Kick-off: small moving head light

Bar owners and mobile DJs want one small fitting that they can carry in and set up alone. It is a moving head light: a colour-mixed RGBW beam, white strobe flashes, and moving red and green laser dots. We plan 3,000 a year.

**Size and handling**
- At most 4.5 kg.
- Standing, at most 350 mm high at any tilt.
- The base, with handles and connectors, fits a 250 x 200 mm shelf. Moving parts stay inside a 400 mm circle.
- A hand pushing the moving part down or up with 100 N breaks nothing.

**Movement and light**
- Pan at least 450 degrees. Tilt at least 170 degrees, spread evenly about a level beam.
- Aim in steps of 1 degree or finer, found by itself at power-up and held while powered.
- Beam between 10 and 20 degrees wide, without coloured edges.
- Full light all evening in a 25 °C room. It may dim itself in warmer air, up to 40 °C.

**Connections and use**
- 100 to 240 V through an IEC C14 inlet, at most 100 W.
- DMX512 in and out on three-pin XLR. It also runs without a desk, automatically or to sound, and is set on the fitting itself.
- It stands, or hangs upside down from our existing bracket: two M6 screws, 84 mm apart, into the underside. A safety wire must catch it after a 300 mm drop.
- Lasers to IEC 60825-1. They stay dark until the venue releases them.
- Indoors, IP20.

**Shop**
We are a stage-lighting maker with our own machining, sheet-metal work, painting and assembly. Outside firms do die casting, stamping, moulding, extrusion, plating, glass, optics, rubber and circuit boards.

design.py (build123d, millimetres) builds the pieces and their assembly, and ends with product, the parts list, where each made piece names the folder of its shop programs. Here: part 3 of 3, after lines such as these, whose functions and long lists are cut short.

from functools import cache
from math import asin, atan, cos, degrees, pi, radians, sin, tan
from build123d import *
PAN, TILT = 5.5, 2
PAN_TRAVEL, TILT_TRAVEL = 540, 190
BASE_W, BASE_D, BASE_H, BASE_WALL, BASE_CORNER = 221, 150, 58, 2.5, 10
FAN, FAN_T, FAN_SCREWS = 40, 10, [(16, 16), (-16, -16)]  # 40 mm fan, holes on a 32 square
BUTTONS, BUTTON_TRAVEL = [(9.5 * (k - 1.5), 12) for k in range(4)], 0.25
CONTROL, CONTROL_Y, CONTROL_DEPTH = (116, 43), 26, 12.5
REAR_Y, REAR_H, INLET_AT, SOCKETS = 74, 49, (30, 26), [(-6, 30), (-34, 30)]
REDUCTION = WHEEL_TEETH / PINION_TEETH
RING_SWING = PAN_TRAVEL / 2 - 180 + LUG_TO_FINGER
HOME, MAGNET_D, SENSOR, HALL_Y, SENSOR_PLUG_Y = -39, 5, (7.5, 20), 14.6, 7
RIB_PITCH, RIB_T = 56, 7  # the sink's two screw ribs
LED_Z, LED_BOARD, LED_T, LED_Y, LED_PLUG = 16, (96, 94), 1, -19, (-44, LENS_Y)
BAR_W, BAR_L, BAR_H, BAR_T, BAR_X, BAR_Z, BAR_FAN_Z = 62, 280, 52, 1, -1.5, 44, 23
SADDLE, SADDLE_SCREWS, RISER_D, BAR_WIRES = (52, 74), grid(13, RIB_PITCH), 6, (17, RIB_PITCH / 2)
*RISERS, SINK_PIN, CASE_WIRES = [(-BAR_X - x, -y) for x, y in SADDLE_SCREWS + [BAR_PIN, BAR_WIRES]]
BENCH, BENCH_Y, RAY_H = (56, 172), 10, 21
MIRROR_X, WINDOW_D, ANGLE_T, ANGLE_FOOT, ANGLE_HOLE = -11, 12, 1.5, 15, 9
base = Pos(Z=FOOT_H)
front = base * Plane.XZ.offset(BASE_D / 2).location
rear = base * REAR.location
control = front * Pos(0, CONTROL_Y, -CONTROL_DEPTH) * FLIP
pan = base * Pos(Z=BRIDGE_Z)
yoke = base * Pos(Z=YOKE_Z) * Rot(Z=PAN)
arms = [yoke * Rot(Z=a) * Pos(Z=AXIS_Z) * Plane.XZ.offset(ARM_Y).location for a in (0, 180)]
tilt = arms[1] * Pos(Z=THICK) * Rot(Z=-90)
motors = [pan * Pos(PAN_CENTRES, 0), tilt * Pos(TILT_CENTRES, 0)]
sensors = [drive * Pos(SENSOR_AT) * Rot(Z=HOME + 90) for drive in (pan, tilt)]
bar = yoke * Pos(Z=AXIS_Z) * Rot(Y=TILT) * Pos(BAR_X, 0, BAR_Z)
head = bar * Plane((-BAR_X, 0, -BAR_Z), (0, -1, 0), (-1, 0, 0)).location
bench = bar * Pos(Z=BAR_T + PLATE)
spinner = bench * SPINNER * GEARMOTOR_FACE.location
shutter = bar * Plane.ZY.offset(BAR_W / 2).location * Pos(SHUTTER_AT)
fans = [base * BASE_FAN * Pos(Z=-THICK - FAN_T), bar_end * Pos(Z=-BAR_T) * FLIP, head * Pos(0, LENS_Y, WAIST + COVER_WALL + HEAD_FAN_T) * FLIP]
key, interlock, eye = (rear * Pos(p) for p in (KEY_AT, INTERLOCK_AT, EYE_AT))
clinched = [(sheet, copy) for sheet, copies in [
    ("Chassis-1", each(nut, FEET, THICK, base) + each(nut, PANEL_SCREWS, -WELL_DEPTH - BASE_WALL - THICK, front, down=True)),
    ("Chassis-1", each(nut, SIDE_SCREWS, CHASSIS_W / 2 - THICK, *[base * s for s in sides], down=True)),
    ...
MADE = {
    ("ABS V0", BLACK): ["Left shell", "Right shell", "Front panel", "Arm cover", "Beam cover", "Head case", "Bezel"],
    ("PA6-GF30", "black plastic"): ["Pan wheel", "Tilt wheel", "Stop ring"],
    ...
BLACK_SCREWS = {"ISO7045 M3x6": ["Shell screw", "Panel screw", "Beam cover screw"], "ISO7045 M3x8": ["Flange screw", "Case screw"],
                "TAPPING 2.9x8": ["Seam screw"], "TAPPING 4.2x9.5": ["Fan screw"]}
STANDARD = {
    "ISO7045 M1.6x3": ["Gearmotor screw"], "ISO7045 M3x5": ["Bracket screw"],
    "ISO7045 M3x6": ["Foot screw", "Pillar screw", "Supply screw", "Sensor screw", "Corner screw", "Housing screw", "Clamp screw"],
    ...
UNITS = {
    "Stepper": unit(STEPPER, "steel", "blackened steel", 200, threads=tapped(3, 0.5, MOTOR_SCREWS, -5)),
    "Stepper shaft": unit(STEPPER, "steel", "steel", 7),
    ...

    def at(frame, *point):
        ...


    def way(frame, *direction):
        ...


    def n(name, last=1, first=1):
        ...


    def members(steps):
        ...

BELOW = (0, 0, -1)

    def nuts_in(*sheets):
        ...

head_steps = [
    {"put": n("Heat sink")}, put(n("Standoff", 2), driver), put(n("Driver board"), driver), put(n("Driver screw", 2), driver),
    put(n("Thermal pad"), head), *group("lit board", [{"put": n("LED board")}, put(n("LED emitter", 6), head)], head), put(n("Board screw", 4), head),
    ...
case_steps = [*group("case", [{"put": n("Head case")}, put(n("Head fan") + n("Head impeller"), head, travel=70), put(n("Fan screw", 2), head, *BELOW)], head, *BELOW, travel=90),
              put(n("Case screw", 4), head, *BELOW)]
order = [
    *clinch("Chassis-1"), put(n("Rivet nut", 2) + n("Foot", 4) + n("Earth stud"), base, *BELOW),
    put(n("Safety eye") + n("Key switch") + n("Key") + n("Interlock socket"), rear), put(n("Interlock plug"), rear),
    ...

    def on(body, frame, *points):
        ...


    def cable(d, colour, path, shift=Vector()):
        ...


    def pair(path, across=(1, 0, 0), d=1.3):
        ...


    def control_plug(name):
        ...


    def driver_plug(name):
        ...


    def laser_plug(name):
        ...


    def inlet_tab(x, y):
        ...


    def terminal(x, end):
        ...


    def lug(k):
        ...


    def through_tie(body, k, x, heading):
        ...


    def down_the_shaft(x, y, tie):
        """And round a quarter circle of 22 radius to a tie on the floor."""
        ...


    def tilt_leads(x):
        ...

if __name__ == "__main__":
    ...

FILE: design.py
    def head_lead(plug):
        """It lies loose between its ties and twists along the tilt axis; it bends at 15 radius into the stub and at 20 out of it."""
        return (driver_plug(plug)[::-1] + through_tie("head", 5, 0, 1) + on("head", head, (34.5, -26, -15), (34.5, -13, -7), (37.5, -4, -2), (43, -0.5, 0))
                + on("yoke", arms[0], (0, -1.2, 12), (1, -9, 19.8), (2.5, -19, 22.3), (7, -40, 14)) + through_tie("yoke", 4, 0, -1)
                + on("yoke", arms[0], (2, -96, 9), (0, -110, 1), (10, -116, -10), (25, -121, -20)) + through_tie("yoke", 2, 0, 1) + on("yoke", yoke, (24, -14, 17))
                + down_the_shaft(0, 0, 0) + on("base", base, (-8, -39, 6), (-7, -45, 24)) + control_plug(f"head {plug}"))

    past_sleeve = [(27.4, 25), (27.4, -25)]
    cables = [  # leads through the shaft and the stub are loose fine-stranded silicone cores, which twist there between their ties; a bundle of thin cores is one cable
        cable(2.4, "brown", inlet_tab(-7, 3) + on("base", base, (-28, 43, 37), (-38, 38, 41), (-50, 34, 43)) + terminal(0, 1)),  # IEC 60320 C14 from outside, earth on top: live and fuse on the left
        cable(2.4, "blue", inlet_tab(7, 3) + terminal(6, 1)),
        cable(2.4, "green", lug(0) + on("base", base, (-31, 45, 16)) + inlet_tab(0, 7)[::-1]), cable(2.4, "green", lug(1) + on("base", base, (-28, 42, 7)) + lug(2)[::-1]),
        cable(2.4, "green", lug(1) + on("base", base, (-48, 41, 16), (-58, 41, 33)) + terminal(-6, 1)),
        *pair(terminal(4, -1)[::-1] + control_plug("supply"), (-2, 0, 0)),
        cable(3, "grey", on("base", rear, (*SOCKETS[1], -19), (*SOCKETS[1], -27), (*SOCKETS[0], -27), (*SOCKETS[0], -19))),
        cable(3, "grey", on("base", rear, (*SOCKETS[0], -19), (*SOCKETS[0], -27)) + on("base", base, (18, 43, 20), *[(*p, 20) for p in past_sleeve], (16, -34, 20), (-18, -44, 19))
              + control_plug("dmx")),
        *pair(on("base", base, (27.4, 29, 6), *[(*p, 6) for p in past_sleeve], (22, -43, 17), (10, -44.5, 33), (-25, -45, 38)) + control_plug("fan")),
        cable(1.3, "yellow", on("base", key, (-2.5, 0, -23), (-4, -2, -28)) + on("base", interlock, (0, 2, -24), (0, 2, -16))),  # key and interlock lie in series in the lasers' supply
        *[cable(1.3, "yellow", on("base", frame, (x, y, z), (x, y, z - 5)) + on("base", base, (40, 43, low), *[(*p, low) for p in past_sleeve], (21, -43, low + 6)) + control_plug("key"))
          for frame, x, y, z, low in ((key, 2.5, 0, -23, 16), (interlock, 0, -2, -16, 14.5))],
        cable(3, "black", on("base", motors[0], (0, -25, -30), (0, -36, -28), (0, -43.5, -18), (0, -44, -3)) + control_plug("pan motor")),
        cable(2.5, "black", on("base", sensors[0], (-3, SENSOR_PLUG_Y, 3), (-9, SENSOR_PLUG_Y, 3)) + on("base", pan, (24, -42, 2.5), (26, -44, -14), (40, -44, -27))
              + control_plug("pan sensor")),
        cable(3, "black", on("yoke", motors[1], (0, -24.5, -30), (0, -24.5, -40)) + tilt_leads(-1.5) + on("base", base, (30, -44, 22)) + control_plug("tilt motor")),
        cable(2.5, "black", on("yoke", sensors[1], (-3, SENSOR_PLUG_Y, 3), (-7, SENSOR_PLUG_Y, 4.5))
              + on("yoke", tilt, (33, -31, 8.5), (52, -31.5, 6), (78, -31.8, 3), (90, -28, 2), (90.5, -26.5, -1), (90.3, -25.5, -6), (94, -24.5, -20), (119, -25, -23), (122, -26, -44))
              + tilt_leads(1.5) + control_plug("tilt sensor")),
        cable(1.6, "red", head_lead("power"), Vector(-1, 0.8, 0.8)), cable(1.6, "black", head_lead("power"), Vector(-1, -0.8, -0.8)),  # 0.34 mm2 on a 3 A plug
        cable(2.4, "grey", head_lead("data"), Vector(0.9, 0, 0)),
        cable(3.5, "white", driver_plug("leds")[::-1] + on("head", head, (-14, -48, -25.5), (-42, -47, -23), (-50.5, -45, -11), (-51, -42, 13), (-48, -33, 23),
                                                           (*LED_PLUG, LED_Z + 7.5), (*LED_PLUG, LED_Z + 2.5))),
        *pair(on("head", fans[2], (8, -20, 16), (10, -26, 14), (20, -34, 13.5), (31, -37, 16)) + driver_plug("fan"), (0, 1, 0)),
        cable(3.5, "black", driver_plug("bar")[::-1] + on("head", head, (-33, -33, -23), (-RIB_PITCH / 2, 15, CASE_WIRES[0]))
              + on("head", bench, (*BAR_WIRES, -14), (*BAR_WIRES, 2), (14, 38, 12)) + laser_plug("head")),
        *pair(on("head", bench, (26, 0, RAY_H), (28, 4, RAY_H), (25, 30, RAY_H)) + laser_plug("green")),
        *pair(on("head", bench, (MIRROR_X, -79, RAY_H), (-6, -85, RAY_H), (18, -60, 30), (22, 0, 36), (20, 55, 28)) + laser_plug("red")),
        *pair(on("head", spinner, (0, 0, -24), (0, 3, -29), (0, 24, -20)) + laser_plug("motor")),
        *pair(on("head", fans[1], (8, 19, FAN_T), (10, 19, 25), (14, 19, 170)) + laser_plug("fan"), d=1)]  # 28 AWG on a JST GH plug, unlike the 5 V leads beside it

    def hinge(name, body, moves, frame, **more):
        return {"name": name, "type": "hinge", "on": body, "moves": moves, "at": at(frame, 0, 0, 0), "axis": way(frame), **more}

    grating, impellers = n("Gearmotor shaft") + n("Grating hub") + n("Grating screw") + n("Turning grating"), n("Impeller", 2) + n("Head impeller")
    pan_range, tilt_range = [s * PAN_TRAVEL / 2 - PAN for s in (-1, 1)], [s * TILT_TRAVEL / 2 - TILT for s in (-1, 1)]

    product = {
        "name": "RGBW moving head light with laser bar",
        "yearly": 3000,
        "pieces": {**{p: {"folder": p.lower().replace(" ", "_"), "material": m, "finish": f} for (m, f), names in MADE.items() for p in names},
                   **{p: {"bought": size} for size, names in STANDARD.items() for p in names},
                   **{p: {"bought": size, "finish": "blackened steel"} for size, names in BLACK_SCREWS.items() for p in names}, **UNITS},
        "bodies": {
            "base": n("Chassis"),
            "yoke": [*n("Pan shaft"), *n("Pan bearing inner", 2), *n("Inner spacer"), *n("Pan circlip"), *n("Pan wheel"), *n("Wheel screw", 4), "Magnet-1",
                     *n("Yoke beam"), *n("Yoke screw", 4), *n("Upright", 2), *n("Corner screw", 8), *n("Beam cover", 2), *n("Beam cover screw", 4), *n("Arm cover", 2), *n("Arm screw", 4),
                     *n("Tilt housing", 2), *n("Housing screw", 6), *n("Tilt bearing outer", 2), "Stepper-2", *n("Stepper bolt", 8, 5), *n("Stop screw", 4, 3),
                     *n("Stop nut", 4, 3), "Sensor board-2", "Sensor screw-2", *n("Tilt belt"), *n("Shaft bush", 2), *n("Cable tie", 5, 3),
                     *nuts_in("Yoke beam-1", "Upright-1", "Upright-2")],
            "head": [*(c for c in members(head_steps + case_steps) if c not in grating + impellers + n("Shutter")), *n("Tilt bearing inner", 2), *n("Tilt circlip"), *n("Tilt wheel"),
                     "Magnet-2", *n("Hub washer"), *n("Hub screw"), "Cable tie-6"],
            "stop ring": n("Stop ring"), "grating": grating, "key": n("Key"), "shutter": n("Shutter"),
            **{f"rotor {k}": [f"Stepper shaft-{k}", f"Pinion-{k}", f"Pinion screw-{k}"] for k in (1, 2)},
            **{f"impeller {k}": [c] for k, c in enumerate(impellers, 1)}, **{f"button {k}": [f"Button-{k}"] for k in (1, 2, 3, 4)}},
        "joins": [
            *[[c, "Chassis-1", "crimp"] for c in n("Rivet nut", 2)],  # they are set with a bulge behind the sheet
            *[[f"Clinch nut-{k}", sheet, "crimp"] for k, (sheet, _) in enumerate(clinched, 1)],  # clinched: the sheet flows into a groove in the shank
            *[[c, "Bar lid-1", "crimp"] for c in n("Lid nut", 4)], ["Lid nut-5", "Bar tray-1", "crimp"],  # clinched likewise
            *[[c, sheet, "tie"] for c, sheet in zip(n("Cable tie", 6), ["Chassis-1"] * 2 + ["Yoke beam-1"] * 2 + ["Upright-1", "Driver board-1"])],
            *[[c, "Control board-1", "solder"] for c in n("Display") + n("Switch", 4) + n("Laser lamp", 2)], *[[c, "LED board-1", "solder"] for c in n("LED emitter", 6)],
            *[[c, "Pan shaft-1", "press"] for c in n("Pan bearing inner", 2)],
            ["Tilt bearing inner-1", "Wire stub-1", "press"], ["Tilt bearing inner-2", "Drive stub-1", "press"], ["Tilt wheel-1", "Drive stub-1", "press"],
            ["Key pin-1", "Heat sink-1", "press"],  # it springs out against its drilled hole
            *[[c, "Pan shaft-1", "press"] for c in n("Shaft bush", 2)], *[[c, "Wire stub-1", "press"] for c in n("Cable bush", 2)],  # bushes grip by springy ribs
            ["Cable bush-3", "Laser plate-1", "press"], ["Interlock plug-1", "Interlock socket-1", "press"],  # the plug is gripped by the socket's contact springs
            ["Magnet-1", "Pan wheel-1", "glue"], ["Magnet-2", "Tilt wheel-1", "glue"], ["Insulator-1", "Bridge-1", "glue"],
            ["Upper diffuser-1", "Bezel-1", "glue"], ["Lower diffuser-1", "Bezel-1", "glue"], ["Dichroic mirror-1", "Mirror bracket-1", "glue"],
            ["Turning grating-1", "Grating hub-1", "glue"], ["Fixed grating-1", "Bar tray-1", "glue"]],
        "joints": [
            hinge("pan", "base", "yoke", pan, range=pan_range), hinge("pan motor", "base", "rotor 1", motors[0], range=[REDUCTION * a for a in pan_range]),
            hinge("stop ring", "base", "stop ring", pan, range=[-RING_SWING, RING_SWING]),
            hinge("tilt", "yoke", "head", tilt, range=tilt_range),
            hinge("tilt motor", "yoke", "rotor 2", motors[1], range=[REDUCTION * a for a in tilt_range],
                  holds_by=["Stepper-2", "Stepper shaft-2"]),  # held by motor current, not by a brake: switched off, the head sinks to a stop
            hinge("grating", "head", "grating", spinner), hinge("key", "base", "key", key, range=[0, 90]),
            hinge("shutter", "head", "shutter", shutter, holds_by=["Shutter screw-1", "Shutter-1"]),  # drawn open; its thumb screw pinches it
            *[hinge(f"fan {k}", body, f"impeller {k}", fan) for k, (body, fan) in enumerate(zip(("base", "head", "head"), fans), 1)],
            *[{"name": f"button {k}", "type": "slide", "on": "base", "moves": f"button {k}", "at": at(front, *p, 2 - CONTROL_DEPTH), "axis": way(control), "range": [0, BUTTON_TRAVEL]}
              for k, p in enumerate(BUTTONS, 1)]],
        "couples": [{"follows": "pan", "drive": "pan motor", "between": ["Pan wheel-1", "Pinion-1"], "belt": "Pan belt-1"},
                    {"follows": "tilt", "drive": "tilt motor", "between": ["Tilt wheel-1", "Pinion-2"], "belt": "Tilt belt-1"}],
        "followers": [{"joint": "stop ring", "between": ["Stop ring-1", "Pan wheel-1"], "pushed": True}],
        "stops": [{"joint": "tilt", "at": tilt_range[1], "between": ["Tilt wheel-1", "Stop screw-3"]}, {"joint": "tilt", "at": tilt_range[0], "between": ["Tilt wheel-1", "Stop screw-4"]},
                  {"joint": "pan", "at": pan_range[1], "between": ["Stop ring-1", "Stop screw-2"]}, {"joint": "pan", "at": pan_range[0], "between": ["Stop ring-1", "Stop screw-1"]}],
        "cables": cables,
        "order": order,
        "show": [{"move": {"button 4": BUTTON_TRAVEL}, "seconds": 0.2}, {"move": {"button 4": 0}, "seconds": 0.2}, {"light": True, "seconds": 0.3},
                 *[{"move": {"pan motor": pan_to, "tilt motor": tilt_to, "grating": 240 * k, **{f"fan {f}": 1440 * k for f in (1, 2, 3)}}, "seconds": 1.4}
                   for k, (pan_to, tilt_to) in enumerate([(300, -40), (520, 280), (160, -160), (380, 60)], 1)]],
        "spec": {"size": [BASE_W, None, 304], "grams": 3800, "volts": 230, "watts": 65, "ip": 20, "mates": [[c, "M6"] for c in n("Rivet nut", 2)],
                 "loads": [{"on": "Bar lid-1", "newtons": 100, "way": BELOW, "at": at(bar, 0, 0, BAR_H)},  # a hand's full force
                           {"on": "Bar tray-1", "newtons": 100, "way": way(bar), "at": at(bar, 0, 20 - BAR_L / 2, 0)},
                           {"on": "Mains inlet-1", "newtons": 100, "way": way(rear, *BELOW), "at": at(rear, *INLET_AT, 3)}],
                 "work": [{"drive": "pan motor", "by": "motor", "out": "pan", "travel": PAN_TRAVEL, "newtons": 300, "rated": 280},
                          {"drive": "tilt motor", "by": "motor", "out": "tilt", "travel": TILT_TRAVEL, "newtons": 400, "rated": 280}]},
    }
